Offices and care sites ask us for a telepresence robot: a self-driving base with a flat load deck and a touch tablet on a mast. It carries small goods between rooms and lets a remote colleague talk to the people there.

1. Volume: 50 robots a year.
2. Load: 30 kg in a 400 × 300 mm crate. The deck is no higher than 420 mm.
3. Display: our 10 inch tablet, 248 × 172 × 18 mm, 0.66 kg, 12 V, wired Ethernet. Its carrier must have the VESA 75 hole pattern. The middle of the screen sits 1.0 to 1.25 m above the floor.
4. The screen tilts by hand through at least 50 degrees, and stays put when its edge is tapped with 10 N.
5. A push of 25 N at the top of the screen, from any side, must not tip the empty robot over.
6. The base is at most 450 mm wide. The robot turns round on the spot in a 900 mm corridor, and weighs at most 40 kg empty.
7. With full load it reaches at least 1 m/s on the level, climbs 5% ramps, and crosses 10 mm door sills driving forwards.
8. One charge lasts an 8 hour shift. It recharges within 14 hours on our existing docks. Their tongue, 40 mm long and at most 70 mm high, carries two sprung contacts, 34 mm apart and 58 mm above the floor, which give 5 A and push back with 40 N together.
9. It stops by itself for people in its way and before stairs. A stop button, 0.7 to 1.0 m high, can be reached from both ends. One person can wheel a dead robot away.
10. It works in dry rooms at 5 to 40 °C, to IP20.
11. A technician changes a wheel or the battery on site without turning the robot over.

## Design

### What a tall, light robot has to survive

I plan for 35 kg empty and 65 kg loaded. On a 5% ramp the weight pulls back with 65 × 9.81 × 0.05 = 32 N. Accelerating at 0.5 m/s² takes 33 N, and rolling at 2% takes 13 N. That is 77 N in all, or 2.9 N m on each of two 150 mm wheels.

The other hard case is the empty robot pushed at the top of its screen, 1.2 m up. It calls for a wide stance and low weight.

### Turning in 900 mm, with the mast out of the crate's way

Steering like a car's can't turn the robot on the spot, so two driven wheels sit on the middle line, 330 mm apart, with a caster near each corner. The body is 406 × 556 mm.

A mast in the middle of the deck would leave (556 − 32) / 2 = 262 mm on each side, too little for the crate. The mast therefore stands outside the rear end. The tablet's lower corners then sweep the widest circle, 808 mm.

The 7 kg battery lies 138 mm ahead of the axle. It balances about 3.2 kg of mast and head, some 290 mm behind the axle.

### Keeping the drive wheels on the floor

Six wheels on a rigid frame lose drive as soon as a dip passes under the middle pair. Sprung casters would let the whole mast sway. So the body stands on four rigidly mounted casters, and each drive wheel trails on a rocker that a spring presses down.

The spring gives 17 N/mm × 11 mm, about 190 N. Through levers of 50 and 105 mm that is 90 N at the wheel, and the drive's own weight brings it to about 115 N. The rocker moves 6 degrees each way, which is 11 mm at the wheel.

The rocker is 15 mm aluminium 6061 plate, laser-cut and then bored. It turns on two polymer bushes, on a steel tube clamped between the pivot post and the side frame. The wheel's plane passes through the outer bush, so the floor load doesn't overhang the pair.

The pivot lies 62 mm high and ahead of the wheel, so driving forwards presses the wheel down and braking relieves it. At a grip of 0.4 the two wheels push with 120 N but brake with only 74 N.

### Motors end to end

Each bought gearmotor is 120 mm long and fits between its rocker and the middle of the robot, so no belt is needed. It gives 3 N m lasting and 8 N m peak, against the 2.9 N m needed. At 150 rpm the robot would run at 1.18 m/s; the controller holds it to 1.0 m/s, so that it stops in time.

At full travel the wheel carries 158 N, and a peak drive force of 107 N presses it down by about 50 N more. Together they put about 235 N on the shaft. Its bearings take 600 N. The brake holds 0.4 × 20 = 8 N m at the wheel, more than the tyre can grip, so grip sets the stopping distance.

### A frame of plate and folded sheet

Fifty a year suits laser-cut and folded parts better than moulds. A 5 mm base plate carries the pivot posts, battery and motor driver. Two 3 mm side frames, a shelf and a 3 mm top plate close the box. The shelf holds the computer, relays, and the power and control boards. The covers are 2 mm aluminium 5052.

The deck is routed from white ABS, so the Wi-Fi antenna can stand beneath it. It is 36 mm thick, with a 7 mm skin over 10 mm ribs. Over the 436 mm between its supports, 300 N in the middle gives about 2 MPa and less than 1 mm of sag.

### A mast that doesn't blind the scanner

The laser scanner looks out through a dark acrylic band, 317 mm above the floor. A mast running down to the base would hide about 14 degrees behind the robot. This one ends at 333 mm, above the scanner's beam, and hangs on a milled bracket and beam. The deck posts, antenna, mast plug and window standoffs still shade narrow strips.

The mast is a 125 × 32 mm extrusion with 2 mm walls. Pushed with 25 N at the top, it bends about 1 mm. In the worse direction, that push pulls 25 × 835 / 10 = 2.1 kN on the bracket's four M6 screws, about 520 N each.

### A tilt that holds without a lock

A clamp lever would need a second hand, so friction holds the head. On each of two pins, disc springs squeeze two acetal washers with 400 N. At a friction of 0.2 and a mean radius of 6.8 mm, the four faces hold 2.2 N m. A 10 N tap at the far edge needs 0.9 N m, and the head's weight up to 0.4.

### Stopping

The stop button, contact edges and watchdog act on a safety relay, which cuts the drives and drops the brakes. The scanner's field outputs go to the same relay. The field reaches 0.85 m, and two downward-looking sensors see the floor 0.83 m ahead of the casters. Loaded and at a grip of 0.4, a stop from 1.18 m/s would take 0.79 m and leave the casters only 0.04 m from a stair. The controller therefore holds the speed to 1.0 m/s, which stops in 65 × 1.0² / (2 × 74) + 0.15 = 0.59 m, and the relay cuts the drives above 1.1 m/s. Backwards, only short-range sensors under the corner lamps watch for a drop, so the speed is held to 0.3 m/s. That stop takes 65 × 0.3² / (2 × 120) + 0.045 = 0.07 m, and the sensors look down 0.08 m beyond the trailing casters. Down a ramp, or before the casters have swung round, this margin is gone, so backing needs a lower limit there.

Down a 5% ramp only 42 N of braking is left, and a stop from 1.0 m/s would take 0.92 m. Ramps are marked on the robot's map, and it slows to 0.5 m/s before it reaches them. From there it stops in 65 × 0.5² / (2 × 42) + 0.08 = 0.27 m.

The front contact edge ends 68 mm short of each side, so each corner has one of its own, under the lamp and glued to the end cover. The edges give way by 14 mm. With the same 0.15 s delay, a stop from 0.1 m/s takes 19 mm, and one from 0.07 m/s takes 13 mm. Docking, with the scanner's field off, must therefore slow from 0.1 to 0.07 m/s; above that the stop rests on the scanner.

The button console sits 800 mm high on the back of the mast, with the stop standing out to one side. A brake release beside it works from a small reserve battery.

### Leads, assembly and service

The tablet's two leads and the console's one run down inside the mast to a single plug. Each end cover also has one plug, on a loop too short to reach a caster.

Assembly goes upwards: posts and rockers, driver, side frames, battery, shelf, top plate, mast, covers, deck. The rockers are hung with their springs free, and a jack screw loads them afterwards. For service the deck comes off first, then the end covers, then the side panels. A wheel leaves through the arch in its side frame, and the battery forwards.

### Check against the brief

- **Volume:** met; none of the made pieces needs a mould, though the mast's profile needs an extrusion die. Whether the corner edges can be bought ready moulded round a 50 mm corner is to be checked. Not costed.
- **Load and deck:** met; 30 kg, deck at 369 mm. A heavy load belongs in the middle, because near the front edge it makes the robot nod when braking.
- **Display:** met; VESA 75, with the screen's middle at 1.12 to 1.14 m over the whole tilt.
- **Tilt:** met at 60 degrees. Holding against a tap is met on paper; washer friction is to be tested.
- **Push at the screen:** to be tested. With the casters swung inwards, 343 N × 99 mm / 1,200 mm = 28 N, and the sprung outer wheel adds some. It already leans on its springs from about 10 N, so it should be pushed at the deck.
- **Width, turning, mass:** met at 446 mm over the corner edges, and 808 mm; 35 kg is an estimate, to be weighed with the safety scanners and cases added.
- **Speed and ramp:** met; 1.0 m/s, where the controller holds it, and 2.9 of 3 N m, of which 1.2 N m is needed only while it speeds up.
- **Sills:** to be tested. From rest, 10 mm needs about 190 N, and the wheels give 214 N at a grip of 0.6. On slippery floors it needs a run-up, and backwards it won't climb that sill from rest.
- **Shift:** to be checked. Without the safety scanners a new battery is just enough on paper, even when driving loaded all the time; 819 Wh × 0.9 / 90 W = 8.2 h, with the 90 W still to be measured. Eight hours allow 92 W in all, and whether the safety scanners fit into the last 2 W has to be checked; if not, the battery must grow. An aged battery needs pauses in the driving, when the robot takes 65 W; whether the shifts have them is a question for the buyer.
- **Recharge:** to be checked with the safety scanners; about 32 Ah × 0.9 / (5 A − 65 W / 27 V) = 11 h without them, since the robot must stay switched on and takes 65 W. The docks feed the battery directly, so the buyer must confirm that they give 29.2 V. The wheels' 120 N overcomes the dock's 40 N, and the dock's tongue passes 6 mm under the front contact edge. The corner edges hang lower and stand 274 mm apart, so the tongue's width is to be checked too.
- **People and stairs:** missed. Driving forwards, the stops are short enough on paper, to be tested: 0.59 m on the level and 0.27 m down a 5% ramp, each at its speed limit. But the scanner sees legs and not feet, and has no safety certificate. Its field is 500 mm wide, while the robot turns within 808 mm; behind, a stop leaves 80 mm of field, and the tablet overhangs by over 100 mm. Certified safety scanners at ankle height must take over the stopping, with fields that cover both; where they fit has to be worked out.
- **Stop button, dead robot:** the button is met, with its top at 824 mm, 0.54 m in from the front and 0.07 m from the mast's outer face. The release works with a flat main battery, but one hand must hold it down while the other pushes, which is to be tested.
- **Climate:** 5 to 40 °C is to be tested.
- **IP20:** missed for the shell as a whole. The 44 mm switch opening and the caster wells admit a 12.5 mm ball, and the power and control boards have no cases of their own. Both boards and every bare terminal need cases that are themselves to IP20, since the wells must stay open; their cooling has to be worked out.
- **Service:** met; the robot stays upright. For a wheel, that side must be propped up by about 15 mm, because the spring pushes the bare shaft down by 11 mm.

### Not yet safe to let loose among people

The model that follows still lacks the safety scanners and the IP20 cases. Both hold up its release: without the first it can run into people, and the brief asks for the second.

design.py (build123d, millimetres) builds the pieces and their assembly, and ends with product, the parts list, where each made piece names the folder of its shop programs. Its other words: bodies: what moves as one, the first standing still; joins: how the copies of a body hold; joints: a tree, each at 0 in the pose drawn; holds_by: the pair that keeps a setting, or hand, or load; stops: copies that meet at the end of a range; couples: gears, screws, belts and cables; rolls: how it runs on the floor; springs: their two ends; cables: drawn only; order: each copy with the way it comes from, and how far; show: about six seconds of the product at work; along: threaded on before the wire is fixed; carries: the load of its use; yearly: how many are made in a year; spec: the ratings, loads, sizes and flows of such a product; drives: what moves each axis; tools: tool points with their payload; unit: two parts of one bought reducer or screw. Part 1 of 4:

FILE: design.py
"""Guided mobile base with a load deck and a tablet mast. x runs across, y along (the mast stands at -y), z up."""

import math
from functools import cache

from build123d import *


UP, DOWN, RIGHT, LEFT, FORE, AFT = (0, 0, 1), (0, 0, -1), (1, 0, 0), (-1, 0, 0), (0, 1, 0), (0, -1, 0)
ON_BASE, HANGING = (Align.CENTER, Align.CENTER, Align.MIN), (Align.CENTER, Align.CENTER, Align.MAX)


def pair(x, y=0):
    """Two points, left and right of the middle."""
    return [(-x, y), (x, y)]


def four(x, y, about=(0, 0)):
    """The corners of a rectangle, anticlockwise from +x +y."""
    return [(about[0] + i * x, about[1] + j * y) for i, j in ((1, 1), (-1, 1), (-1, -1), (1, -1))]


# Threads and holes
PITCH = {3: 0.5, 4: 0.7, 5: 0.8, 6: 1}
CLEARANCE = {3: 3.4, 4: 4.5, 5: 5.5, 6: 6.6}
CLINCH_HOLE = {3: 4.2, 4: 5.4, 5: 6.4, 6: 8.7}
M6_COUNTERBORE, COUNTERSINK = 11, {4: 9.6, 5: 11.8, 6: 14}
INSERT_HOLE, INSERT_DEPTH = 5, 8  # brass inserts M4 x 6
TAPPING_PILOT, LENS_PILOT, TAPPING_DEPTH = 1.7, 1.9, 7  # tapping screws 2.2 x 6.5
DOWEL, DOWEL_PRESS, DOWEL_SLIP, DOWEL_DEPTH, DOWEL_SLOT = 4, 3.98, 4.03, 6, (6, 4.05)  # ISO 2338 pins 4 m6 x 10
WAVE_WASHER = (10, 5.3, 0.5)  # DIN 137 M5, pressed flat
LEAD_IN = 0.5
SHEET, SHEET_BEND = 2, 2  # most folded aluminium
PANEL_HOLE, KEYWAY = 22.3, (3.2, 24.1)  # IEC 60947-5-1 mounting hole with its keyway
GROMMET_HOLE, GROMMET_BORE = 28, 23
LOOP, LOOP_REACH, LOOP_RISE, LOOP_TAB = (13, 1.2, 4.6), 13, 8, (10, 2)  # a screw-mount cable tie: bore, wall and width of its loop
PILLAR, PILLAR_FLATS, PILLAR_STUD, PILLAR_THREAD = 60, 7, 6, 10  # carries a tie at the level of the harness

# Body
WIDTH, LENGTH, CORNER = 406, 556, 50
GROUND = 34
SKIRT, BAND, DECK = 265, 34, 36
SKIRT_TOP = GROUND + SKIRT
DECK_Z = SKIRT_TOP + BAND
DECK_TOP = DECK_Z + DECK
CORNER_X, CORNER_Y = WIDTH / 2 - CORNER, LENGTH / 2 - CORNER

# Covers
SEAM_Y, SEAM = 190, 1
WING = CORNER_Y - SEAM_Y - SEAM / 2
END_FLANGE, END_LIP, RELIEF, RELIEF_DEPTH = 252, 164, 2, 5  # a bend relief at each end of the flanges
FLANGE, FLANGE_HOLE, LIP = 20, 13, 12
COVER_DROP = 1  # a cover stands on the base plate by its lip, until screws from above draw it up by this
WING_TAB, WING_SCREW_Y, LIP_NOTCH, LIP_FLARE = 27, 204, 102.4, 5  # an end cover slides in, and the notch of its lip finds two dowels
SIDE_PEGS, PEG, PEG_POINT, PEG_HOLE, PEG_SWING = (-130, 130), 8, (1.5, 2.5), 4, 4  # a side panel is hooked in by its pegs and swung home
LATCH, LATCH_PLAY, LIP_PAD = (10, 3), 0.3, 21.5  # the ends of its lip lie behind the end covers, and two pads before the side frame
SONAR_Z, SONAR_PITCH, SONAR_EYE, SONAR_HOLE = 274, 24, 16, 16.5
FRONT_SONAR_Z, SONAR_SCREW, HOLDER = 130, 24, (58, 24, 11)
SWITCH_X, SWITCH_Y, SWITCH_Z, SWITCH_WAY = -92, 256, 229, 44  # the main switch stands behind a finger hole
SWITCH_BRACKET, SWITCH_SHEET, SWITCH_SCREWS, SWITCH_TIE = (50, 34, 125), 3, pair(15, -22), (15, -115)
VENT, VENT_X, VENT_Z, VENT_PITCH, VENTS = (70, 4), 90, 225, 9, 6
LOOKOUTS, LOOKOUT_DIP, LOOKOUT_WAY = pair(135, 274), 20, (16, 18)  # two drop sensors watch the floor 830 ahead of the casters
LOOKOUT_HOLDER, LOOKOUT_TUNNEL, LOOKOUT_SCREW = (30, 18, 12), (14, 12), 11
EDGE, EDGE_Z, EDGE_RAIL, EDGE_SCREWS, EDGE_LEAD_X, EDGE_LEAD_HOLE = (270, 24, 20), 88, 6, (-110, 0, 110), 45, 8  # the contact edge
CORNER_EDGE_Z, CORNER_EDGE_TAIL = 62, 16  # one more goes round each corner, under its lamp
COUPLING, COUPLING_Z, COUPLING_LEAD_X = (44, 30, 14), 168, 12  # all leads of an end cover meet in one plug
CLIP, CLIP_WALL, CLIP_XS, CLIP_Z = (24, 20, 14), 2, (-122, -60, 60, 122), 225  # hold those leads on the wall, and the lead that comes to the plug

# Corner lamps
LENS_Z, LENS_HEIGHT, LENS_TAIL, LENS_ROUND, LENS_RECESS = 109, 38, 13, 7, 0.5
LENS_PLAY, LENS_WALL, LENS_MARGIN, LENS_FLANGE, BOND = 0.5, 2.5, 6, 68, 0.05
LAMP_BOARD, LAMP_SEAT, LAMP_SCREW, LAMP_BOSS, LAMP_PLUG = (30, 58), 31, 24, 6, (9, 17)
LEDGE, FLOOR_REACH, FLOOR_SCREW = (32, 4), 37, 11  # a floor sensor hangs under each lens, outside the track of every wheel

# Black band
TOP_PLATE = 3
TOP_PLATE_TOP = SKIRT_TOP + TOP_PLATE
WINDOW_INSET = 6
WINDOW, WINDOW_PLAY, WINDOW_ROOM, TAB, TAB_DEPTH, TAB_SLOT = 2, 0.5, 1.5, 20, 2.8, (21.5, 2.8)
GROOVE, GROOVE_DEPTH = 4, 5  # the deck holds the top edge of the windows in a groove
WINDOW_HEIGHT = BAND - TOP_PLATE + GROOVE_DEPTH - WINDOW_ROOM  # the loaded deck stays clear of that edge
BACKING, BACKING_XS, BACKING_PLAY = (7.1, 30), (-90, 0, 90), 0.25  # three standoffs back the rear window under the mast bracket
END_TAB_X, SIDE_TAB_Y = 55, (35, 170)
SCANNER_Y, SCANNER_Z, SCANNER_D, SCANNER_HOLE, SCANNER_SCREWS = 215, 286, 70, 74, four(20, 20)
ANTENNA_AT, ANTENNA, ANTENNA_STUD = (-138, -160), (11, 48), 12  # in line with the scanner and a post
SCANNER_PLUGS, SCANNER_PLUG_Z = {"field": -8, "data": 8}, 5
SCANNER_RUN, SCANNER_TIE_YS, COVER_RUN, COVER_TIE_YS = -35, (105, -10, -120), 110, (215, 105, -10, -120)  # ties carry the leads of the front end under the top plate
TOP_TIES = [(x - LOOP_REACH, y) for x, ys in ((SCANNER_RUN, SCANNER_TIE_YS), (COVER_RUN, COVER_TIE_YS)) for y in ys]
CRADLE_INSIDE, CRADLE_SPAN, CRADLE_WIDTH, CRADLE_SCREWS = 80, 124, 60, four(54, 18)

# Frame
BASE, BASE_INSET, BASE_TOP = 5, 6, GROUND - COVER_DROP
BASE_Z = BASE_TOP - BASE
COLUMN_X, COLUMN_Y, BRACE_Y = 163, 228, -172  # two posts a side take the mast's moment
COLUMNS = four(COLUMN_X, COLUMN_Y) + pair(COLUMN_X, BRACE_Y)
FRAME_X, FRAME, FRAME_FLANGE, FRAME_END, FRAME_ROUND = 181, 3, 30, 242, 10  # the side frames
FRAME_INSIDE, FRAME_HEIGHT = FRAME_X - FRAME, SKIRT_TOP - BASE_TOP
ARCH, ARCH_ROUND, FRAME_FOOT, FRAME_ANKLE = (176, 164), 60, 30, 50  # a wheel comes off through the arch
FRAME_FOOT_Y = (ARCH[0] + FRAME_FOOT) / 2
FRAME_CHIN, FRAME_TAIL, FRAME_HEEL, FRAME_NECK = 200, -229, -150, 280  # the ends clear casters and lamps
FRAME_WINDOW, FRAME_WINDOWS = (105, 70), [(y, 240) for y in (-95, 35, 165)]
POST_D, POST, SPIGOT_D, SPIGOT, SPIGOT_HOLE = 20, DECK_Z - TOP_PLATE_TOP, 10, 2.5, 10.2

# Deck, and what carries the mast
DECK_EDGE, HEAD_RECESS = 2, 0.3
DECK_SCREW_X, DECK_SCREW_Y, LIP_SCREW_X, LIP_SCREW_INSET = 151, 245, 107, 11
DECK_SCREWS = {5: four(DECK_SCREW_X, DECK_SCREW_Y), 4: pair(LIP_SCREW_X, LIP_SCREW_INSET - LENGTH / 2)}
BRACKET, BRACKET_HEIGHT, BRACKET_GAP = 268, 32, 1.5
LEVEL_SCREWS, LEVEL_COUNTERBORE = pair(85, 22) + pair(122, 22), 8
BRACKET_DEPTH, BRACKET_DOWELS, DECK_THREAD = 20, pair(104, 8), 14
BEAM, BEAM_WIDTH, BEAM_ROUND, BEAM_THREAD, BAR, BEAM_PLAY = 350, 40, 8, 15, 8, 1
BEAM_Y = LENGTH / 2 - BRACKET_DEPTH - BEAM_WIDTH / 2
SOLE, SOLE_LEG, SOLE_REACH, SOLE_ROUND = 14, 27, 58, 14  # the beam's sole reaches forward to the second posts
BEAM_POCKET, BEAM_POCKET_X, BEAM_POCKET_DEPTH, BEAM_POCKET_ROUND = (52, 28), 46, 26, 7
CELL, CELLS, RIB, CELL_DEPTH, CELL_ROUND = (118, 96), (3, 4), 10, 29, 10
HEAD_POCKET, HEAD_POCKET_DEPTH, DECK_CABLE_WAY, DECK_RECESS = 18, 16, (32, 40), BRACKET_DEPTH + BEAM_WIDTH + 5
CABLE_BORE, CABLE_BORE_Z, CABLE_CHANNEL, MAST_SOCKET_Y = 20, 16, (22, 26), -172

# Mast
MAST_WIDTH, MAST_DEPTH, MAST_FRONT_ROUND, MAST_BACK_ROUND, MAST_TOP = 125, 32, 22, 4, 1048
MAST_WALL, MAST_PLAY, CAP_LIP = 2, 0.3, 1.5
MAST_Y, MAST = -LENGTH / 2, MAST_TOP - CAP_LIP - DECK_Z
FOOT, FOOT_SCREWS, FOOT_COUNTERBORE, FOOT_CHANNEL_DEPTH = 45, pair(38, 8) + pair(38, 24), 10, 25
CAP, CAP_WALL, CAP_PLAY, CAP_SLOT, CAP_PAD = 40, 2.5, 0.5, (18, 13), (14, 10)
CONSOLE_Z, CONSOLE, CONSOLE_WALL, CONSOLE_ROUND = 800, 58, 3, 6  # the buttons are struck from above, and the stop stands out beside the mast
CONSOLE_PLAN = [(-42, 0), (58, 0), (97, 30), (97, 58), (-26, 58)]
BUTTONS = {"stop": (73, 37), "reset": (28, 37), "release": (-7, 37)}
CONSOLE_SCREWS, CONSOLE_BOSS, CONSOLE_COUNTERBORE, CONSOLE_GRIP = four(30, 11, (15, -36)), 13, 8.5, 4
LID, LID_BOSS, LID_SCREWS = 3, (10, 12), [(-33, 7), (55, 7), (90, 51), (10.5, 51)]  # the buttons are fitted to the lid on the bench
CONSOLE_GROMMET, RIVET_NUT, RIVET_NUT_HEAD = (21, -36), (6, 10), (9, 0.8)
NECK, NECK_RISE = 5, 2
TONGUE, NECK_SCREWS = (70, 40), pair(25, -10) + pair(25, -32)  # measured from the mast's top
CLAMP_Z, CLAMP_SCREW, CLAMP_SPAN, CLAMP_INSIDE, CLAMP_WIDTH, CLAMP_RISE, CLAMP_SHEET = 22, 19, 48, 22, 8, 8.2, 1
CLAMP_PAD = (18, CLAMP_WIDTH, 1.5)  # squeezed between the clamp and both jackets
MAST_CABLE, MAST_CABLE_X = 7, 3.8

# Head; y and z of its pieces are measured from the hinge, along and square to the screen
TILT = 54
TILT_RANGE, HINGE_Z, HINGE_REACH = (15, 75), 1099, 19  # from upright
HINGE_Y = MAST_Y - HINGE_REACH
TABLET, TABLET_ROUND, TABLET_Y, TABLET_FACE, SCREEN, GLASS, SCREEN_GAP = (248, 172, 7), 8, 7, 43, (214, 134), 1, 1
TRAY, TRAY_ROUND, TRAY_TAPER, TRAY_NOTCH = (232, 150, 19), 14, 3, (66, 11)
PIPE_D, PIPE_Y, PIPE_Z = 5, -22, 11
TRAY_BACK = TABLET_FACE - TABLET[2] - TRAY[2]
TABLET_CASE, TABLET_SCREWS, TABLET_SOCKETS = (210, 104, 11), four(95, 42), {"data": (-9, 16, 14), "supply": (9, 11, 11)}  # the tablet's rear case; RJ45 and 5.5 x 2.1 sockets
TRAY_WALL, TRAY_BOSS, TRAY_GRIP, TRAY_HOLE, TRAY_COUNTERBORE, TRAY_SEAT = 2.5, 11, 4.5, 3.8, 7, TRAY[2] - TABLET_CASE[2]
VESA = four(37.5, 37.5)  # VESA 75
HEAD_CABLE_Y, HEAD_CABLE_WAY = 2, (52, 40)  # room for a finger on the plugs
FORK, FORK_INSIDE, FORK_ABOVE, FORK_BELOW, FORK_NOTCH = 3, 52, 9, 19, (17, 15)
FORK_SCREWS = pair(14, 3) + pair(14, -12)
PIN, PIN_PRESS, PIN_RUN, PIN_HEAD, PIN_SHOULDER, PIN_LENGTH, PIN_RELIEF = 8, 8.04, 7.95, (12, 2.5), 12.4, 23.5, (4.5, 1.5)  # the journal guides both disc springs
PIN_FLATS, PIN_FLATS_Z, FLATS_PLAY, THRUST_WASHER = 6.2, 7.5, 0.2, 1.5  # the thrust washers are keyed, so that tilting does not turn the nut
FRICTION_WASHER, STOP_RADIUS = (18, 8.2, 1.5), 13.5
YOKE, YOKE_PLATE, YOKE_FOOT, YOKE_ROUND, YOKE_SLOT, EAR_RADIUS, EAR_NOTCH_RADIUS = 2, 88, 20, 6, 7, 16, 11  # each half is slid up to its washer
YOKE_INSIDE = FORK_INSIDE + 2 * (FORK + FRICTION_WASHER[2])

# Drive units; their pieces have z along the axle from the gear's flange, and y up.
# The body stands on its four casters. Each drive wheel trails on a rocker, and a spring presses it on the floor with 115 N.
TRACK, WHEEL_D, TYRE_WIDTH, RIM_D = 330, 150, 32, 126
AXLE_Z, DRIVE_X = WHEEL_D / 2, 127
WHEEL_WELL = (57, 156)  # open to the side, so that a wheel comes off in place
PIVOT_Y, PIVOT_Z, ROCK, ROCK_STOP = 105, 62, 6, 48
ROCKER, GEAR_BOSS, PIVOT_BOSS, ROCKER_ROUND, ROCKER_EAR, EAR_BOSS = 15, 30, 22, 10, (-32, 43), 8  # the ear carries the tie of the drive's leads
PIVOT, PIVOT_RUN, PIVOT_BORE, PIVOT_COLLAR, END_PLAY = 16, 15.97, 8.2, (24, 2), 0.3  # the bolt clamps the pivot tube between post and frame, and the rocker turns on the tube
PIVOT_BOLT, PIVOT_HOLE, PIVOT_WASHER = (8, 90), 9, (16, 8.4, 1.6)
SLEEVE_D, SLEEVE_SEAT, SLEEVE_PRESS, BUSH_D, BUSH, BUSH_FLANGE, BUSH_PRESS = 28, 24, 24.05, 18, 11, (24, 1), 0.04
POST_FACE = DRIVE_X - BUSH_FLANGE[1]
PIVOT_TUBE = FRAME_INSIDE - POST_FACE
SLEEVE = PIVOT_TUBE - PIVOT_COLLAR[1] - END_PLAY - 2 * BUSH_FLANGE[1]
STOP_PIN, STOP_PIN_PRESS, STOP_PIN_REACH, BUFFER, STOP_HOLE = (8, 35), 7.98, 17, (12, 16), 22
PIVOT_POST, PIVOT_POST_SCREW, PIVOT_POST_THREAD, POST_EAR = (20, 50), 15, 16, 20
NOSE, NOSE_PAD, NOSE_SCREW, NOSE_THREAD = (56, 24), 2, 15, 15  # the post's nose carries a front caster
PIVOT_POST_X = POST_FACE - PIVOT_POST[0] / 2
SPRING_X, SPRING_Y, SPRING_Z = DRIVE_X + ROCKER / 2, 55, 87
SPRING_D, SPRING_WIRE, SPRING_COILS, SPRING, SPRING_FREE = 22, 3, 7, 40, 51  # 17 N/mm, 190 N as fitted
SEAT, SEAT_SPIGOT, SEAT_HOLE, SEAT_PIN, SEAT_PIN_PRESS, SEAT_PIN_DEPTH = 3, (15.5, 7), (6.3, 6), (6, 16), 5.98, 11
SPRING_BLOCK, SPRING_BLOCK_SCREWS, JACK = (16, 48, 16), (-15, 15), 30  # the jack screw loads the spring as it is run down onto its head
SPRING_BLOCK_Z = SPRING_Z + SPRING + SEAT - SEAT_HOLE[1] + JACK - SPRING_BLOCK[2] / 2
DRIVE_PILLARS = pair(62, -57)
GEAR_CIRCLE, GEAR_PILOT, GEAR_D, MOTOR_D, GEAR, MOTOR, BRAKE, ENCODER, RATIO = 46, 28, 56, 57, 44, 49, 18, 9, 20
GEAR_SCREWS = four(*[GEAR_CIRCLE / 2 * math.cos(math.radians(45))] * 2)
SHAFT_D, SHAFT_COLLAR, SHAFT_THREAD, SLIP, SPACER_D, SPACER_BORE = 12, 4, 12, 0.02, 16, 12.1
HUB, HUB_BOSS, HUB_WEB, RIM_INSIDE, RIM_FLANGE = 20, 32, 8, 116, (129, 1.5)
RIM_Z = TRACK / 2 - DRIVE_X - TYRE_WIDTH / 2
HUB_Z = RIM_Z - RIM_FLANGE[1]
SPACER = HUB_Z - SHAFT_COLLAR
HUB_HOLES, HUB_HOLE_D, HUB_HOLE_CIRCLE = 6, 25, 76
SHAFT_END = HUB_Z + HUB - LEAD_IN
HUB_KEY, HUB_KEY_Z, HUB_KEY_DEPTH, HUB_KEYWAY = (4, 14), HUB_Z + HUB / 2, 2.5, 7.8  # DIN 6885

# Casters
CASTER_X, CASTER_Y, CASTER_WELL = 124, 198, 67  # the wells clear their swing
CASTERS = four(CASTER_X, CASTER_Y)
CASTER_HEIGHT, CASTER_D, CASTER_WIDTH, TRAIL, CASTER_PLATE, CASTER_SCREWS = 100, 75, 25, 25, (60, 2.5), four(24, 24)
PLATFORM, PLATFORM_SCREWS = (64, 8), [(PIVOT_POST_X - CASTER_X, y) for y in (-NOSE_SCREW, NOSE_SCREW)]
NOSE_Z = CASTER_HEIGHT + PLATFORM[1]
BRIDGE, BRIDGE_SCREW, BRIDGE_SCREW_Z = (2 * FRAME_INSIDE, 80, 24), 20, 16  # carries both rear casters
BRIDGE_CASTER_NUTS = [(x + u, v) for x, _ in pair(CASTER_X) for u, v in CASTER_SCREWS]

# Supply and drive electronics on the base plate
BATTERY, BATTERY_Y, MAT, TERMINALS = (110, 200, 200), 138, 3, pair(30, -80) + [(0, -60)]
BATTERY_TRAY, BATTERY_TRAY_SCREWS, MAT_INSET, MAT_HOLE = (111, 201, 24), four(35, 70), 2.5, 10  # inside sizes
BATTERY_Z = BASE_TOP + SHEET + MAT
BATTERY_TOP = BATTERY_Z + BATTERY[2]
TIE_X, TIE_Y, TIE, HOLD_DOWN = 66, 125, 220, (150, 30, 14)
DRIVER_Y, DRIVER, DRIVER_SCREWS, EAR = -150, (84, 100, 26), four(48, 40), 3
SHUNT_Y, SHUNT, SHUNT_SCREWS = -232, (76, 36, 25), pair(46)
BLOCK, BLOCK_FOOT, BLOCK_NOSE, BLOCK_SCREWS = (80, 9.5, 40), 23, (68, 3.5, 24), pair(32, -16)
BLOCK_HEEL, BLOCK_RELIEF = (6, 14), (10, 7)  # the cover's lip passes under the block
BLOCK_Y, NOSE_PLAY = LENGTH / 2 - SHEET - 0.8 - BLOCK[1], 0.8
CONTACT_X, CONTACT_Z, CONTACT_HEAD, CONTACT, CONTACT_PLAIN, M5_NUT = 17, 25, (18, 2.5), 25, 10, 4.7
NOSE_WAY, NOSE_WAY_Z = (BLOCK_NOSE[0] + 2 * NOSE_PLAY, BLOCK_NOSE[2] + 2 * NOSE_PLAY + COVER_DROP), BASE_TOP + CONTACT_Z + COVER_DROP / 2

# Shelf and what stands on it
SHELF_Z = 168
SHELF_TOP = SHELF_Z + SHEET
SHELF_WIDTH, SHELF_REAR, SHELF_FRONT = 2 * FRAME_INSIDE - 0.4, -234, PIVOT_Y + PIVOT_POST[1] / 2
SHELF_NOTCH, SHELF_FLANGE, SHELF_SCREW_YS, SHELF_SCREW_Z = (160, 96), 22, (-210, -70, PIVOT_Y), 13  # the notch clears the battery
SHELF_GROMMETS = {"drives": (42, -100), "signals": (24, -140)}
SHELF_PILLARS = {"relay": (-14, -121), "right": (42, -70), "left": (-51, -70), "fuse": (-98, 45), "switch": (-98, 120)}
FLANGE_TIE_X = COVER_RUN - LOOP_REACH
COMPUTER_AT, COMPUTER = (-112, -174), (110, 104, 46)
PORT_PITCH, PORT_Z, PLUG, PLUG_ROOM = 17, 20, 6, 50
PORTS_Y = {name: (k - 2.5) * PORT_PITCH for k, name in enumerate(("gauge", "scanner", "control", "tablet", "inertial", "power"))}
FAN_AT, FAN, FAN_HOLE, FAN_SCREWS = (-12, -84), (60, 15), 56, four(25, 25)
RELAY_AT, RELAY, RELAY_SCREWS = (-112, -92), (80, 45, 72), pair(45)
CONTACTORS_AT, CONTACTOR, CONTACTOR_SCREWS = [(85, -88), (128, -88)], (36, 48), [(0, -26), (0, 26)]
FUSE_AT, FUSE, INERTIAL_AT, INERTIAL, UNIT_SCREWS = (-96, -10), (22, 36, 18), (98, -10), (28, 28, 12), [(0, -24), (0, 24)]
RESERVE_AT, RESERVE, RESERVE_SCREWS = (142, -10), (44, 72, 34), [(0, -43), (0, 43)]  # the battery that lifts the brakes of a dead robot
EAR_SCREWS = [(x + u, y + v) for (x, y), holes in [(RELAY_AT, RELAY_SCREWS), (FUSE_AT, UNIT_SCREWS), (INERTIAL_AT, UNIT_SCREWS), (RESERVE_AT, RESERVE_SCREWS)]
              + [(p, CONTACTOR_SCREWS) for p in CONTACTORS_AT] for u, v in holes]
BOARD, BOARD_HOLE, BOARD_INSET, BOARD_ROUND, STANDOFF = 1.6, 3.2, 5, 2, 10
BOARD_Z = SHELF_Z + STANDOFF
POWER_AT, POWER_BOARD, CONTROL_AT, CONTROL_BOARD = (0, -8), (150, 76), (107, -178), (120, 92)
POWER_PLUGS = {"battery": (-16, 27), "drives": (16, 27), "charger": (-54, -29), "computer": (-26, -30), "control": (20, -30), "tablet": (48, -30)}
CONTROL_PLUGS = {"power": (-38, 38), "relay": (-9, 39), "driver": (12, 39), "fan": (25, 39), "reserve": (39, 39),
                 "rear cover": (-34, -39), "mast": (-5, -39), "brake 1": (38, -39), "brake 2": (24, -39), "front cover": (53, 0)}
XT60_POLES, XT30_POLES = 7.2, 5


def board_holes(size):
    return four(size[0] / 2 - BOARD_INSET, size[1] / 2 - BOARD_INSET)


def shifted(points, by):
    return [(x + by[0], y + by[1]) for x, y in points]


POWER_HOLES = board_holes(POWER_BOARD) + [(0, y) for y, _ in pair(POWER_BOARD[1] / 2 - BOARD_INSET)]
STANDOFFS = shifted(POWER_HOLES, POWER_AT) + shifted(board_holes(CONTROL_BOARD), CONTROL_AT)
SHELF_NUTS = EAR_SCREWS + shifted(FAN_SCREWS, FAN_AT) + list(SHELF_PILLARS.values())
PIVOT_POST_SPOTS = [p for y in (-PIVOT_POST_SCREW, PIVOT_POST_SCREW) for p in pair(PIVOT_POST_X, PIVOT_Y + y)]
FRAME_SCREWS = [(y, SHELF_Z + SHELF_SCREW_Z) for y in SHELF_SCREW_YS] + [(y - CASTER_Y, CASTER_HEIGHT + BRIDGE_SCREW_Z) for y in (-BRIDGE_SCREW, BRIDGE_SCREW)]
SIDE_SCREW_X = WIDTH / 2 - FLANGE_HOLE
COVER_SCREWS, PEG_SPOTS = four(SIDE_SCREW_X, WING_SCREW_Y) + pair(SIDE_SCREW_X), [(side * SIDE_SCREW_X, y) for side in (1, -1) for y in SIDE_PEGS]
BATTERY_SPOTS, BLOCK_SPOTS = shifted(BATTERY_TRAY_SCREWS, (0, BATTERY_Y)), shifted(BLOCK_SCREWS, (0, BLOCK_Y))
DRIVER_SPOTS = shifted(DRIVER_SCREWS, (0, DRIVER_Y)) + shifted(SHUNT_SCREWS, (0, SHUNT_Y))
BASE_THREADS = {4: BATTERY_SPOTS + DRIVER_SPOTS + BLOCK_SPOTS + DRIVE_PILLARS, 5: pair(TIE_X, TIE_Y)}
FOOT_BOLTS = four(COLUMN_X, FRAME_FOOT_Y)
# Each pivot post is pushed against three pins, and each end cover against two
BASE_DOWELS = ([(x - math.copysign((PIVOT_POST[0] + DOWEL) / 2, x), y) for x, y in PIVOT_POST_SPOTS] + pair(PIVOT_POST_X, PIVOT_Y - (PIVOT_POST[1] + DOWEL) / 2)
               + four((LIP_NOTCH - DOWEL) / 2 - 0.2, LENGTH / 2 - LIP - DOWEL / 2 - 0.2))
TAB_INSET = WINDOW_INSET + WINDOW / 2
BACKINGS = [(x, WINDOW_INSET + WINDOW + BACKING_PLAY + BACKING[0] / 2 - LENGTH / 2) for x in BACKING_XS]
END_SLOTS, SIDE_SLOTS = four(END_TAB_X, LENGTH / 2 - TAB_INSET), [p for y in SIDE_TAB_Y for p in four(WIDTH / 2 - TAB_INSET, y)]
BAR_BOLTS, BEAM_DECK_SCREWS = pair(COLUMN_X, BEAM_Y - COLUMN_Y), pair(DECK_SCREW_X, BEAM_Y - DECK_SCREW_Y)
BEAM_BOLTS = BAR_BOLTS + pair(COLUMN_X, BEAM_Y + BRACE_Y)
MAST_HOLES = [(CLEARANCE[6], FOOT_SCREWS), (CABLE_BORE, [(0, CABLE_BORE_Z)]), (CLEARANCE[4], shifted(NECK_SCREWS, (0, MAST_TOP - DECK_Z))),
              (RIVET_NUT[0], shifted(CONSOLE_SCREWS, (0, CONSOLE_Z - DECK_Z))), (GROMMET_HOLE, shifted([CONSOLE_GROMMET], (0, CONSOLE_Z - DECK_Z)))]
CLAMP_SCREWS, NECK_FORK_SCREWS = pair(CLAMP_SCREW, CLAMP_Z), shifted(FORK_SCREWS, (0, HINGE_Z - MAST_TOP))


def hat_line(span, inside, rise, sheet):
    """The middle line of a top-hat section whose feet lie on 0 and whose bridge is clear to rise."""
    wall, low, high = (inside + sheet) / 2, sheet / 2, rise + sheet / 2
    return [(-span / 2, low), (-wall, low), (-wall, high), (wall, high), (wall, low), (span / 2, low)]


def channel_line(width, height, sheet):
    """The middle line of a channel of these outside sizes whose back lies on 0."""
    wall = (width - sheet) / 2
    return [(-wall, height), (-wall, sheet / 2), (wall, sheet / 2), (wall, height)]


CRADLE_LINE = hat_line(CRADLE_SPAN, CRADLE_INSIDE, SKIRT_TOP - SCANNER_Z, SHEET)
CLAMP_LINE = hat_line(CLAMP_SPAN, CLAMP_INSIDE, CLAMP_RISE, CLAMP_SHEET)


# Sketches and features that several pieces share

def at(x, y, z, facing=UP, across=None):
    """A place whose z axis points the given way."""
    return Plane((x, y, z), x_dir=across or (FORE if facing[0] else RIGHT), z_dir=facing).location


def folded(plane, line, sheet, radius):
    """The section of a sheet that is folded square at each corner of its middle line."""
    points = [Vector(p) for p in line]
    ways = [(b - a).normalized() for a, b in zip(points, points[1:])]
    lefts = [Vector(-w.Y, w.X) * sheet / 2 for w in ways]
    steps = [lefts[0], *(a + b for a, b in zip(lefts, lefts[1:])), lefts[-1]]
    with BuildSketch(plane) as section:
        Polygon(*(p - s for p, s in zip(points, steps)), *[p + s for p, s in zip(points, steps)][::-1], align=None)
        for p, step, before, after in zip(points[1:], steps[1:], ways, ways[1:]):
            turn = before.cross(after).Z
            fillet(section.vertices().sort_by_distance(p + step * turn)[0], radius)
            fillet(section.vertices().sort_by_distance(p - step * turn)[0], radius + sheet)
    return section.sketch


def turned(*outline):
    """Half a section about z, from (diameter, z) pairs."""
    with BuildSketch(Plane.XZ) as section:
        Polygon(*((d / 2, z) for d, z in outline), align=None)
    return section.sketch


def plan_band(inset, wall, depth):
    """A wall round one end of the body and both its corners; its outer face lies inset from y = 0."""
    with BuildSketch() as band:
        with Locations((0, LENGTH / 2)):
            RectangleRounded(WIDTH - 2 * inset, LENGTH - 2 * inset, CORNER - inset)
            RectangleRounded(WIDTH - 2 * (inset + wall), LENGTH - 2 * (inset + wall), CORNER - inset - wall, mode=Mode.SUBTRACT)
        Rectangle(2 * WIDTH, 2 * depth, mode=Mode.INTERSECT)
    return band.sketch


def corner_band(outer, inner, tail):
    """A wall round a corner about the origin, with a straight tail at each end."""
    with BuildSketch() as band:
        with Locations((-CORNER, -CORNER)):
            RectangleRounded(2 * (CORNER + outer), 2 * (CORNER + outer), outer)
            RectangleRounded(2 * (CORNER + inner), 2 * (CORNER + inner), inner, mode=Mode.SUBTRACT)
        with Locations((-tail, -tail)):
            Rectangle(2 * CORNER, 2 * CORNER, align=Align.MIN, mode=Mode.INTERSECT)
    return band.sketch


def mast_section(inset=0.0, z=0.0):
    """The mast's D-shaped outline, with its flat back on y = 0."""
    with BuildSketch(Plane.XY.offset(z)) as section:
        with Locations((0, -MAST_DEPTH / 2)):
            Rectangle(MAST_WIDTH - 2 * inset, MAST_DEPTH - 2 * inset)
        fillet(section.vertices().group_by(Axis.Y)[0], MAST_FRONT_ROUND - inset)
        fillet(section.vertices().group_by(Axis.Y)[-1], max(MAST_BACK_ROUND - inset, 1))
    return section.sketch


def blind_hole(d, depth):
    Cylinder(d / 2, depth, align=HANGING, mode=Mode.SUBTRACT)


def lead_in(d, size=LEAD_IN):
    Cone(d / 2, d / 2 + size, size, align=HANGING, mode=Mode.SUBTRACT)


def tapped_hole(d, depth):
    """A blind thread, drilled three pitches deeper."""
    blind_hole(d, depth)
    blind_hole(d - PITCH[d], depth + 3 * PITCH[d])


def dowel_hole(d, depth=DOWEL_DEPTH):
    blind_hole(d, depth)
    blind_hole(round(d) - 0.2, depth + 1)
    lead_in(d, 0.3)


def through(d, points):
    with Locations(*points):
        Hole(d / 2)


def keyed_holes(*places):
    """Holes for 22 mm bushes; the keyway points along each place's -y."""
    with Locations(*places):
        Hole(PANEL_HOLE / 2)
        Box(KEYWAY[0], KEYWAY[1] - PANEL_HOLE / 2, PANEL_HOLE, align=(Align.CENTER, Align.MAX, Align.CENTER), mode=Mode.SUBTRACT)


def open_box(length, width, height, sheet):
    """A floor with four walls folded up, by its outside sizes."""
    with BuildPart() as box:
        extrude(folded(Plane.XZ, channel_line(length, height, sheet), sheet, sheet), width / 2 - 2 * sheet, both=True)
        extrude(folded(Plane.YZ, channel_line(width, height, sheet), sheet, sheet), length / 2 - 2 * sheet, both=True)
    return box.part


# Frame

def make_base_plate():
    with BuildPart() as plate:
        with BuildSketch():
            Rectangle(WIDTH - 2 * BASE_INSET, LENGTH - 2 * BASE_INSET)
            with Locations(*four(CASTER_X - CASTER_WELL + WIDTH / 2, CASTER_Y - CASTER_WELL + WIDTH / 2)):
                RectangleRounded(WIDTH, WIDTH, CASTER_WELL, mode=Mode.SUBTRACT)
            with Locations(*pair(WIDTH / 2)):
                RectangleRounded(2 * WHEEL_WELL[0], WHEEL_WELL[1], BASE, mode=Mode.SUBTRACT)
            for d, spots in (*BASE_THREADS.items(), (CLEARANCE[6], PIVOT_POST_SPOTS + FOOT_BOLTS), (DOWEL_PRESS, BASE_DOWELS)):
                with Locations(*spots):
                    Circle(d / 2, mode=Mode.SUBTRACT)
        extrude(amount=BASE)
        fillet([e for e in plate.edges().filter_by(Axis.Z) if abs(e.center().X) == WIDTH / 2 - BASE_INSET or abs(e.center().Y) == LENGTH / 2 - BASE_INSET], 2)
    return plate.part


def frame_outline():
    """The right side frame from outside, in the robot's y and z."""
    toe, arch = FRAME_FOOT_Y + FRAME_FOOT / 2, ARCH[0] / 2
    with BuildSketch(Plane.XZ) as outline:
        Polygon((-toe, BASE_TOP), (-arch, BASE_TOP), (-arch, ARCH[1]), (arch, ARCH[1]), (arch, BASE_TOP), (toe, BASE_TOP), (toe, FRAME_ANKLE),
                (FRAME_END, FRAME_CHIN), (FRAME_END, SKIRT_TOP), (-FRAME_END, SKIRT_TOP), (-FRAME_END, FRAME_NECK), (FRAME_TAIL, CASTER_HEIGHT), (FRAME_HEEL, CASTER_HEIGHT), (-toe, FRAME_ANKLE), align=None)
        fillet([v for v in outline.vertices() if abs(v.X) <= arch and v.Y > FRAME_ANKLE], ARCH_ROUND)
        fillet([v for v in outline.vertices() if abs(v.X) >= toe and BASE_TOP < v.Y < FRAME_NECK], FRAME_ROUND / 2)
        with Locations(*FRAME_WINDOWS):
            RectangleRounded(*FRAME_WINDOW, FRAME_ROUND, mode=Mode.SUBTRACT)
        with Locations(*FRAME_SCREWS):
            Circle(CLEARANCE[5] / 2, mode=Mode.SUBTRACT)
        with Locations((PIVOT_Y, PIVOT_Z)):
            Circle(PIVOT_HOLE / 2, mode=Mode.SUBTRACT)
    return outline.sketch


def make_right_frame():
    middle = Plane((0, 0, BASE_TOP + FRAME_HEIGHT / 2), x_dir=UP, z_dir=LEFT)
    with BuildPart() as frame:
        extrude(folded(middle, channel_line(FRAME_HEIGHT, FRAME_FLANGE, FRAME), FRAME, FRAME), FRAME_END, both=True)
        extrude(frame_outline(), FRAME_FLANGE, both=True, mode=Mode.INTERSECT)
        with Locations(*(at(y, FRAME_X - x, SKIRT_TOP) for x, y in COLUMNS if x > 0), *(at(y, FRAME_X - x, BASE_TOP, DOWN) for x, y in FOOT_BOLTS if x > 0)):
            blind_hole(CLINCH_HOLE[6], FRAME)
    return frame.part


def make_left_frame():
    with BuildPart() as frame:
        mirror(make_right_frame(), Plane.YZ)
    return frame.part


def make_caster_bridge():
    with BuildPart() as bridge:
        add(open_box(*BRIDGE, FRAME))
        through(CLINCH_HOLE[5], BRIDGE_CASTER_NUTS + [at(0, y, BRIDGE_SCREW_Z, RIGHT) for y in (-BRIDGE_SCREW, BRIDGE_SCREW)])
    return bridge.part


def make_shelf():
    setback = SHEET + SHEET_BEND
    with BuildPart() as shelf:
        extrude(folded(Plane.XZ.offset(-SHELF_FRONT), channel_line(SHELF_WIDTH, SHELF_FLANGE, SHEET), SHEET, SHEET_BEND), SHELF_FRONT - SHELF_REAR - setback, dir=AFT)
        extrude(folded(Plane.YZ, [(SHELF_REAR + SHEET / 2, SHELF_FLANGE), (SHELF_REAR + SHEET / 2, SHEET / 2), (0, SHEET / 2)], SHEET, SHEET_BEND), SHELF_WIDTH / 2 - setback, both=True)
        with BuildSketch():
            with Locations((0, SHELF_FRONT)):
                RectangleRounded(SHELF_NOTCH[0], 2 * SHELF_NOTCH[1], CELL_ROUND)
        extrude(amount=SHEET, mode=Mode.SUBTRACT)
        through(CLEARANCE[6], PIVOT_POST_SPOTS)
        through(CLEARANCE[4], shifted(VESA, COMPUTER_AT))
        through(CLINCH_HOLE[4], SHELF_NUTS)
        through(CLINCH_HOLE[3], STANDOFFS)
        through(FAN_HOLE, [FAN_AT])
        through(GROMMET_HOLE, SHELF_GROMMETS.values())
        through(CLINCH_HOLE[5], [at(0, y, SHELF_SCREW_Z, RIGHT) for y in SHELF_SCREW_YS])
        through(CLINCH_HOLE[4], [at(FLANGE_TIE_X, 0, SHELF_SCREW_Z, FORE)])
    return shelf.part


def make_top_plate():
    with BuildPart() as plate:
        with BuildSketch():
            RectangleRounded(WIDTH, LENGTH, CORNER)
            with Locations(*END_SLOTS):
                Rectangle(*TAB_SLOT, mode=Mode.SUBTRACT)
            with Locations(*SIDE_SLOTS):
                Rectangle(*TAB_SLOT, rotation=90, mode=Mode.SUBTRACT)
        extrude(amount=TOP_PLATE)
        through(CLEARANCE[4], COVER_SCREWS + PEG_SPOTS + shifted(CRADLE_SCREWS, (0, SCANNER_Y)) + shifted(SWITCH_SCREWS, (SWITCH_X, SWITCH_Y)))
        through(SPIGOT_HOLE, COLUMNS)
        through(SCANNER_HOLE, [(0, SCANNER_Y)])
        keyed_holes((0, MAST_SOCKET_Y))
        through(CLEARANCE[6], [ANTENNA_AT])
        through(CLINCH_HOLE[4], TOP_TIES)
        through(BACKING[0], BACKINGS)
    return plate.part


def make_deck_post():
    bore, c = CLEARANCE[6], LEAD_IN
    with BuildPart() as post:
        revolve(turned((bore, -SPIGOT), (SPIGOT_D - 2 * c, -SPIGOT), (SPIGOT_D, c - SPIGOT), (SPIGOT_D, 0), (POST_D - 2 * c, 0), (POST_D, c), (POST_D, POST - c), (POST_D - 2 * c, POST), (bore, POST)), Axis.Z)
    return post.part


def make_mast_beam():
    with BuildPart() as beam:
        with BuildSketch():
            with Locations((0, SOLE_REACH / 2)):
                RectangleRounded(BEAM, BEAM_WIDTH + SOLE_REACH, BEAM_ROUND)
            with Locations((0, BEAM_WIDTH / 2 + SOLE_REACH)):
                RectangleRounded(BEAM - 2 * SOLE_LEG, 2 * SOLE_REACH, SOLE_ROUND, mode=Mode.SUBTRACT)
        extrude(amount=SOLE)
        Box(BRACKET, BEAM_WIDTH, BRACKET_HEIGHT, align=ON_BASE)
        with BuildSketch(Plane.XY.offset(BRACKET_HEIGHT)):
            with Locations(*pair(BEAM_POCKET_X)):
                RectangleRounded(*BEAM_POCKET, BEAM_POCKET_ROUND)
        extrude(amount=-BEAM_POCKET_DEPTH, mode=Mode.SUBTRACT)
        with Locations((0, 0, BRACKET_HEIGHT)):
            Box(CABLE_CHANNEL[0], BEAM_WIDTH, CABLE_CHANNEL[1], align=HANGING, mode=Mode.SUBTRACT)
        with Locations(*(at(x, y, SOLE) for x, y in BEAM_BOLTS)):
            CounterBoreHole(CLEARANCE[6] / 2, M6_COUNTERBORE / 2, SOLE - BAR)
        through(5, BEAM_DECK_SCREWS)
        with Locations(*(at(x, -BEAM_WIDTH / 2, z, AFT) for x, z in LEVEL_SCREWS)):
            tapped_hole(6, BEAM_THREAD)
        with Locations(*(at(x, -BEAM_WIDTH / 2, z, AFT) for x, z in BRACKET_DOWELS)):
            dowel_hole(DOWEL_PRESS)
    return beam.part


def make_deck_bar():
    with BuildPart() as bar:
        with BuildSketch():
            RectangleRounded(BEAM, BEAM_WIDTH, BEAM_ROUND)
        extrude(amount=BAR)
        through(CLEARANCE[6], BAR_BOLTS)
        through(5, BEAM_DECK_SCREWS)
    return bar.part


def make_deck():
    with BuildPart() as deck:
        with BuildSketch():
            RectangleRounded(WIDTH, LENGTH, CORNER)
        extrude(amount=DECK)
        fillet(deck.edges().group_by(Axis.Z)[-1], DECK_EDGE)
        with BuildSketch():  # the groove of the windows
            for inset, mode in ((TAB_INSET - GROOVE / 2, Mode.ADD), (TAB_INSET + GROOVE / 2, Mode.SUBTRACT)):
                RectangleRounded(WIDTH - 2 * inset, LENGTH - 2 * inset, CORNER - inset, mode=mode)
        extrude(amount=GROOVE_DEPTH, mode=Mode.SUBTRACT)
        chamfer(deck.edges(Select.LAST).group_by(Axis.Z)[0], LEAD_IN)
        # Cells between the ribs, and the way of the mast's cables
        with BuildSketch():
            with GridLocations(CELL[0] + RIB, CELL[1] + RIB, *CELLS):
                RectangleRounded(*CELL, CELL_ROUND)
            with Locations((0, BEAM_WIDTH / 2 - BEAM_Y)):
                Rectangle(*DECK_CABLE_WAY)
        extrude(amount=CELL_DEPTH, mode=Mode.SUBTRACT)
        # Seats on the beam and the bar, and the recess of the mast bracket
        for y, width, depth in ((SOLE_REACH / 2 - BEAM_Y, BEAM_WIDTH + SOLE_REACH, SOLE), (BEAM_Y, BEAM_WIDTH, BAR)):
            with BuildSketch():
                with Locations((0, y)):
                    RectangleRounded(BEAM + 2 * BEAM_PLAY, width + 2 * BEAM_PLAY, BEAM_ROUND + BEAM_PLAY)
            extrude(amount=depth, mode=Mode.SUBTRACT)
        with BuildSketch():
            with Locations((0, -LENGTH / 2)):
                RectangleRounded(BRACKET + 2 * BRACKET_GAP, 2 * DECK_RECESS, BEAM_ROUND + BEAM_PLAY)
        extrude(amount=BRACKET_HEIGHT, mode=Mode.SUBTRACT)
        with Locations(*(at(x, y, 0, DOWN) for x, y in pair(COLUMN_X, COLUMN_Y))):
            blind_hole(HEAD_POCKET, HEAD_POCKET_DEPTH)
        for d, spots in DECK_SCREWS.items():
            with Locations(*(at(x, y, DECK) for x, y in spots)):
                CounterSinkHole(CLEARANCE[d] / 2, COUNTERSINK[d] / 2, counter_sink_angle=90)
    return deck.part


# Covers; each has its outer face on y = 0 and its lower edge on z = 0

def cover_flange(length, depth, top):
    """Half the wall, with the flange on its upper or lower edge."""
    z = SKIRT - SHEET / 2 if top else SHEET / 2
    with BuildPart() as flange:
        extrude(folded(Plane.YZ, [(SHEET / 2, SKIRT / 2), (SHEET / 2, z), (depth, z)], SHEET, SHEET_BEND), length / 2, both=True)
    return flange.part


def lip_notch():
    half = LIP_NOTCH / 2
    return [(-half, LIP), (half, LIP), (half, LIP + DOWEL), (half + LIP_FLARE, FLANGE), (-half - LIP_FLARE, FLANGE), (-half, LIP + DOWEL)]


def end_cover(sonar_z):
    with BuildPart() as cover:
        extrude(plan_band(0, SHEET, CORNER + WING), SKIRT)
        # The upper flange, a tab on each wing, and the lip
        wings = [Pos(side * WIDTH / 2, LENGTH / 2 - WING_SCREW_Y) * Rot(0, 0, side * 90) for side in (-1, 1)]
        for places, length, top in (([Pos()], END_FLANGE, True), (wings, WING_TAB, True), ([Pos()], END_LIP, False)):
            with Locations(*(place * Pos(0, 0, SKIRT * top) for place in places)):
                Box(length + 2 * RELIEF, FLANGE, 2 * RELIEF_DEPTH, mode=Mode.SUBTRACT)
            for place in places:
                add(place * cover_flange(length, FLANGE, top))
        through(CLINCH_HOLE[4], [wing * Pos(0, FLANGE_HOLE) for wing in wings])
        with BuildSketch():
            Polygon(*lip_notch(), align=None)
        extrude(amount=SHEET, both=True, mode=Mode.SUBTRACT)
        # Lamp openings: round ends in the flats, straight edges round the corners
        for side in (-1, 1):
            with Locations((side * (CORNER_X + CORNER / 2 + 1), CORNER / 2 - 1, LENS_Z - GROUND)):
                Box(CORNER + 2, CORNER + 2, LENS_HEIGHT, mode=Mode.SUBTRACT)
            with BuildSketch(at(side * CORNER_X, 0, LENS_Z - GROUND, AFT), at(side * WIDTH / 2, CORNER, LENS_Z - GROUND, (side, 0, 0))):
                RectangleRounded(2 * LENS_TAIL, LENS_HEIGHT, LENS_ROUND)
            extrude(amount=2 * SHEET, both=True, mode=Mode.SUBTRACT)
        through(SONAR_HOLE, [at(x, 0, z - GROUND, AFT) for x, z in pair(SONAR_PITCH / 2, sonar_z)])
        through(EDGE_LEAD_HOLE, [at(x, 0, z - GROUND, AFT) for x, z in pair(CORNER_X - CORNER_EDGE_TAIL / 2, CORNER_EDGE_Z)])
    return cover.part


def make_rear_cover():
    return end_cover(SONAR_Z)

def make_front_cover():
    with BuildPart() as cover:
        add(end_cover(FRONT_SONAR_Z))
        with BuildSketch(Plane.XZ):
            with Locations((-SWITCH_X, SWITCH_Z - GROUND)):
                Circle(SWITCH_WAY / 2)
            with Locations((-VENT_X, VENT_Z - GROUND)):
                with GridLocations(0, VENT_PITCH, 1, VENTS):
                    SlotOverall(*VENT)
            with Locations((0, NOSE_WAY_Z - GROUND)):
                RectangleRounded(*NOSE_WAY, EAR)
            with Locations(*shifted(LOOKOUTS, (0, -GROUND))):
                RectangleRounded(*LOOKOUT_WAY, EAR)
            with Locations(*((x, EDGE_Z - GROUND) for x in EDGE_SCREWS)):
                Circle(CLEARANCE[4] / 2)
            with Locations((EDGE_LEAD_X, EDGE_Z - GROUND)):
                Circle(EDGE_LEAD_HOLE / 2)
        extrude(amount=-SHEET, mode=Mode.SUBTRACT)
    return cover.part


def lip_parts():
    """The pads and latches on a side panel's lip."""
    root, end = SHEET + SHEET_BEND, SEAM_Y - SEAM / 2
    with BuildSketch() as parts:
        with Locations(*pair(FRAME_FOOT_Y, root)):
            RectangleRounded(FRAME_FOOT, LIP_PAD - root, EAR, align=(Align.CENTER, Align.MIN))
        with Locations(*pair(end + RELIEF, root)):
            Rectangle(4 * RELIEF, LIP - root, align=(Align.CENTER, Align.MIN))
        with Locations(*pair(end + RELIEF + LATCH[0] / 2, LIP)):
            RectangleRounded(LATCH[0], LIP - SHEET - LATCH_PLAY, LATCH[1], align=(Align.CENTER, Align.MAX))
    return parts.sketch


def make_side_panel():
    length = 2 * SEAM_Y - SEAM
    with BuildPart() as panel:
        add(cover_flange(length, FLANGE, True))
        add(cover_flange(length, LIP, False))
        extrude(lip_parts(), SHEET)
        for d, spots in ((PEG_HOLE, SIDE_PEGS), (CLINCH_HOLE[4], [0])):
            with Locations(*(at(x, FLANGE_HOLE, SKIRT) for x in spots)):
                blind_hole(d, SHEET)
    return panel.part


def make_scanner_window():
    with BuildPart() as window:
        extrude(plan_band(WINDOW_INSET, WINDOW, LENGTH / 2 - WINDOW_PLAY), WINDOW_HEIGHT)
        with BuildSketch():
            with Locations(*pair(END_TAB_X, TAB_INSET)):
                Rectangle(TAB, WINDOW)
            with Locations(*(p for y in SIDE_TAB_Y for p in pair(WIDTH / 2 - TAB_INSET, LENGTH / 2 - y))):
                Rectangle(WINDOW, TAB)
        extrude(amount=-TAB_DEPTH)
    return window.part


def make_rear_window():
    with BuildPart() as window:
        add(make_scanner_window())
        with BuildSketch(at(0, 0, WINDOW_HEIGHT, AFT)):  # passes under the mast bracket
            RectangleRounded(BRACKET + 2 * BRACKET_GAP, 2 * GROOVE_DEPTH, WINDOW)
        extrude(amount=-CORNER, mode=Mode.SUBTRACT)
    return window.part


DIAGONAL = Plane((0, 0, 0), x_dir=(-1, 1, 0), z_dir=(1, 1, 0))


def make_lens():
    inside = CORNER - SHEET
    with BuildPart() as lens:
        extrude(corner_band(CORNER - LENS_RECESS, inside - LENS_WALL, LENS_TAIL + LENS_MARGIN), LENS_HEIGHT / 2, both=True)
        # The face is cut along the diagonal, the way that it enters the cover
        with BuildSketch(DIAGONAL):
            RectangleRounded(2 * (inside + LENS_TAIL - LENS_PLAY) * math.cos(math.radians(45)), LENS_HEIGHT - 2 * LENS_PLAY, LENS_ROUND)
        extrude(amount=CORNER, mode=Mode.INTERSECT)
        extrude(corner_band(inside - BOND, inside - LENS_WALL, LENS_TAIL + LENS_MARGIN), LENS_FLANGE / 2, both=True)
        with BuildSketch(DIAGONAL.offset(LAMP_SEAT)):
            with Locations((0, -LAMP_SCREW), (0, LAMP_SCREW)):
                Circle(LAMP_BOSS / 2)
        extrude(amount=inside - LENS_WALL / 2 - LAMP_SEAT)
        with BuildSketch(DIAGONAL.offset(LAMP_SEAT)):
            with Locations((0, -LAMP_SCREW), (0, LAMP_SCREW)):
                Circle(LENS_PILOT / 2)
        extrude(amount=TAPPING_DEPTH, mode=Mode.SUBTRACT)
        with BuildSketch(Plane.XY.offset(-LENS_FLANGE / 2).rotated((0, 0, 45))):  # the floor sensor's ledge
            with Locations((LAMP_SEAT, 0)):
                Rectangle(CORNER, LEDGE[0], align=(Align.MIN, Align.CENTER))
            Circle(inside - LENS_WALL / 2, mode=Mode.INTERSECT)
            with Locations((FLOOR_REACH, -FLOOR_SCREW), (FLOOR_REACH, FLOOR_SCREW)):
                Circle(LENS_PILOT / 2, mode=Mode.SUBTRACT)
        extrude(amount=LEDGE[1])
    return lens.part


SIGHT = Rot(LOOKOUT_DIP, 0, 0)


def make_lookout_holder():
    seat = Plane(SIGHT).offset(LOOKOUT_HOLDER[2])
    with BuildPart() as holder:
        with BuildSketch(seat):
            RectangleRounded(*LOOKOUT_HOLDER[:2], EAR)
            RectangleRounded(*LOOKOUT_TUNNEL, 1, mode=Mode.SUBTRACT)
        extrude(amount=-2 * LOOKOUT_HOLDER[2])
        split(bisect_by=Plane.XY)
        with Locations(*(seat.location * Pos(x, y) for x, y in pair(LOOKOUT_SCREW))):
            blind_hole(TAPPING_PILOT, TAPPING_DEPTH)
    return holder.part


def make_sonar_holder():
    with BuildPart() as holder:
        with BuildSketch():
            RectangleRounded(*HOLDER[:2], EAR)
        extrude(amount=HOLDER[2])
        through(SONAR_HOLE, pair(SONAR_PITCH / 2))
        with Locations(*(at(x, y, HOLDER[2]) for x, y in pair(SONAR_SCREW))):
            blind_hole(TAPPING_PILOT, TAPPING_DEPTH)
    return holder.part


def make_scanner_cradle():
    with BuildPart() as cradle:
        extrude(folded(Plane.XZ, CRADLE_LINE, SHEET, SHEET_BEND), CRADLE_WIDTH / 2, both=True)
        through(CLINCH_HOLE[4], CRADLE_SCREWS)
        through(CLEARANCE[3], SCANNER_SCREWS)
    return cradle.part


def make_switch_bracket():
    (width, foot, drop), middle = SWITCH_BRACKET, -SWITCH_SHEET / 2
    with BuildPart() as bracket:
        extrude(folded(Plane.YZ, [(-foot, middle), (middle, middle), (middle, -drop)], SWITCH_SHEET, SWITCH_SHEET), width / 2, both=True)
        through(CLINCH_HOLE[4], SWITCH_SCREWS)
        keyed_holes(at(0, 0, SWITCH_Z - SKIRT_TOP, FORE))
        through(CLINCH_HOLE[4], [at(SWITCH_TIE[0], 0, SWITCH_TIE[1], FORE)])
    return bracket.part


# Drive units and casters

# The pivot post lies flat, with x along the robot and y up from the middle of its foot
POST_HEIGHT, POST_NOSE, POST_BLOCK = SHELF_Z - BASE_TOP, (CASTER_Y - PIVOT_Y, NOSE_Z - BASE_TOP), (SPRING_Y - PIVOT_Y, SPRING_BLOCK_Z - BASE_TOP)
POST_PIVOT, POST_STOP = (0, PIVOT_Z - BASE_TOP), (0, PIVOT_Z + ROCK_STOP - BASE_TOP)
POST_BLOCK_SCREWS = [(POST_BLOCK[0] + y, POST_BLOCK[1]) for y in SPRING_BLOCK_SCREWS]


def make_pivot_post():
    (thickness, width), (nose, seat), (ear, level) = PIVOT_POST, POST_NOSE, POST_BLOCK
    half, arm, tip = width / 2, seat + NOSE_PAD, nose + NOSE[0] / 2
    with BuildPart() as post:
        with BuildSketch() as outline:
            Rectangle(width, POST_HEIGHT, align=(Align.CENTER, Align.MIN))
            Polygon((half, arm), (tip, arm), (tip, seat + NOSE[1]), (half, level + POST_EAR / 2), align=None)
            with Locations(POST_NOSE):
                Rectangle(NOSE[0], NOSE_PAD, align=(Align.CENTER, Align.MIN))
            with Locations((0, level)):
                RectangleRounded(SPRING_BLOCK[1] / 2 - ear, POST_EAR, EAR, align=(Align.MAX, Align.CENTER))
            for corner in ((half, arm, 0), (-half, level - POST_EAR / 2, 0)):
                fillet(outline.vertices().sort_by_distance(corner)[0], ROCKER_ROUND)
        extrude(amount=thickness)
        through(PIVOT_BORE, [POST_PIVOT])
        through(STOP_PIN_PRESS, [POST_STOP])
        with Locations(at(*POST_STOP, 0, DOWN), at(*POST_STOP, thickness)):
            lead_in(STOP_PIN_PRESS)
        through(CLEARANCE[6], POST_BLOCK_SCREWS)
        with Locations(*(at(x, y, thickness / 2, way) for x, _ in pair(PIVOT_POST_SCREW) for y, way in ((0, AFT), (POST_HEIGHT, FORE)))):
            tapped_hole(6, PIVOT_POST_THREAD)
        with Locations(*(at(nose + y, seat, thickness / 2, AFT) for _, y in PLATFORM_SCREWS)):
            tapped_hole(6, NOSE_THREAD)
    return post.part


ROCKER_PIVOT, ROCKER_STOP, ROCKER_SEAT = (PIVOT_Y, PIVOT_Z - AXLE_Z), (PIVOT_Y, PIVOT_Z + ROCK_STOP - AXLE_Z), SPRING_Z - SEAT - AXLE_Z
ROCKER_BORES = ((GEAR_PILOT, (0, 0)), (SLEEVE_SEAT, ROCKER_PIVOT))


def tangents(a, a_radius, b, b_radius):
    """The four points where the outer tangents touch two circles."""
    a, b = Vector(a), Vector(b)
    angle = math.degrees(math.acos((a_radius - b_radius) / (b - a).length))
    left, right = ((b - a).normalized().rotate(Axis.Z, side * angle) for side in (1, -1))
    return a + right * a_radius, b + right * b_radius, b + left * b_radius, a + left * a_radius


def make_rocker():
    gear, ear, pivot, stop = ((0, 0), GEAR_BOSS), (ROCKER_EAR, EAR_BOSS), (ROCKER_PIVOT, PIVOT_BOSS), (ROCKER_STOP, PIVOT_BOSS)
    with BuildPart() as rocker:
        with BuildSketch() as outline:
            for centre, radius in (gear, ear, pivot, stop):
                with Locations(centre):
                    Circle(radius)
            Polygon(*tangents(*gear, *ear), align=None)
            Polygon(*tangents(*pivot, *stop), align=None)
            Polygon(*tangents(*gear, *pivot)[:2], (PIVOT_Y, ROCKER_SEAT), (0, ROCKER_SEAT), align=None)
            for x in (GEAR_BOSS, PIVOT_Y - PIVOT_BOSS):
                fillet(outline.vertices().sort_by_distance((x, ROCKER_SEAT, 0))[0], ROCKER_ROUND)
        extrude(amount=ROCKER)
        through(STOP_HOLE, [ROCKER_STOP])
        through(CLEARANCE[4], GEAR_SCREWS)
        through(4, [ROCKER_EAR])
        for d, (x, y) in ROCKER_BORES:
            through(d, [(x, y)])
            with Locations(at(x, y, 0, DOWN), at(x, y, ROCKER)):
                lead_in(d)
        with Locations(at(SPRING_Y, ROCKER_SEAT, ROCKER / 2, FORE)):
            dowel_hole(SEAT_PIN_PRESS, SEAT_PIN_DEPTH)
    return rocker.part


def make_pivot_tube():
    (collar, height), c = PIVOT_COLLAR, LEAD_IN
    with BuildPart() as tube:
        revolve(turned((PIVOT_BORE + 2 * c, 0), (PIVOT_RUN - 2 * c, 0), (PIVOT_RUN, c), (PIVOT_RUN, PIVOT_TUBE - height), (collar, PIVOT_TUBE - height), (collar, PIVOT_TUBE),
                       (PIVOT_BORE, PIVOT_TUBE), (PIVOT_BORE, c)), Axis.Z)
    return tube.part


def make_rocker_spring():
    return make_ring(SPRING_D, SPRING_D - 2 * SPRING_WIRE, SPRING)
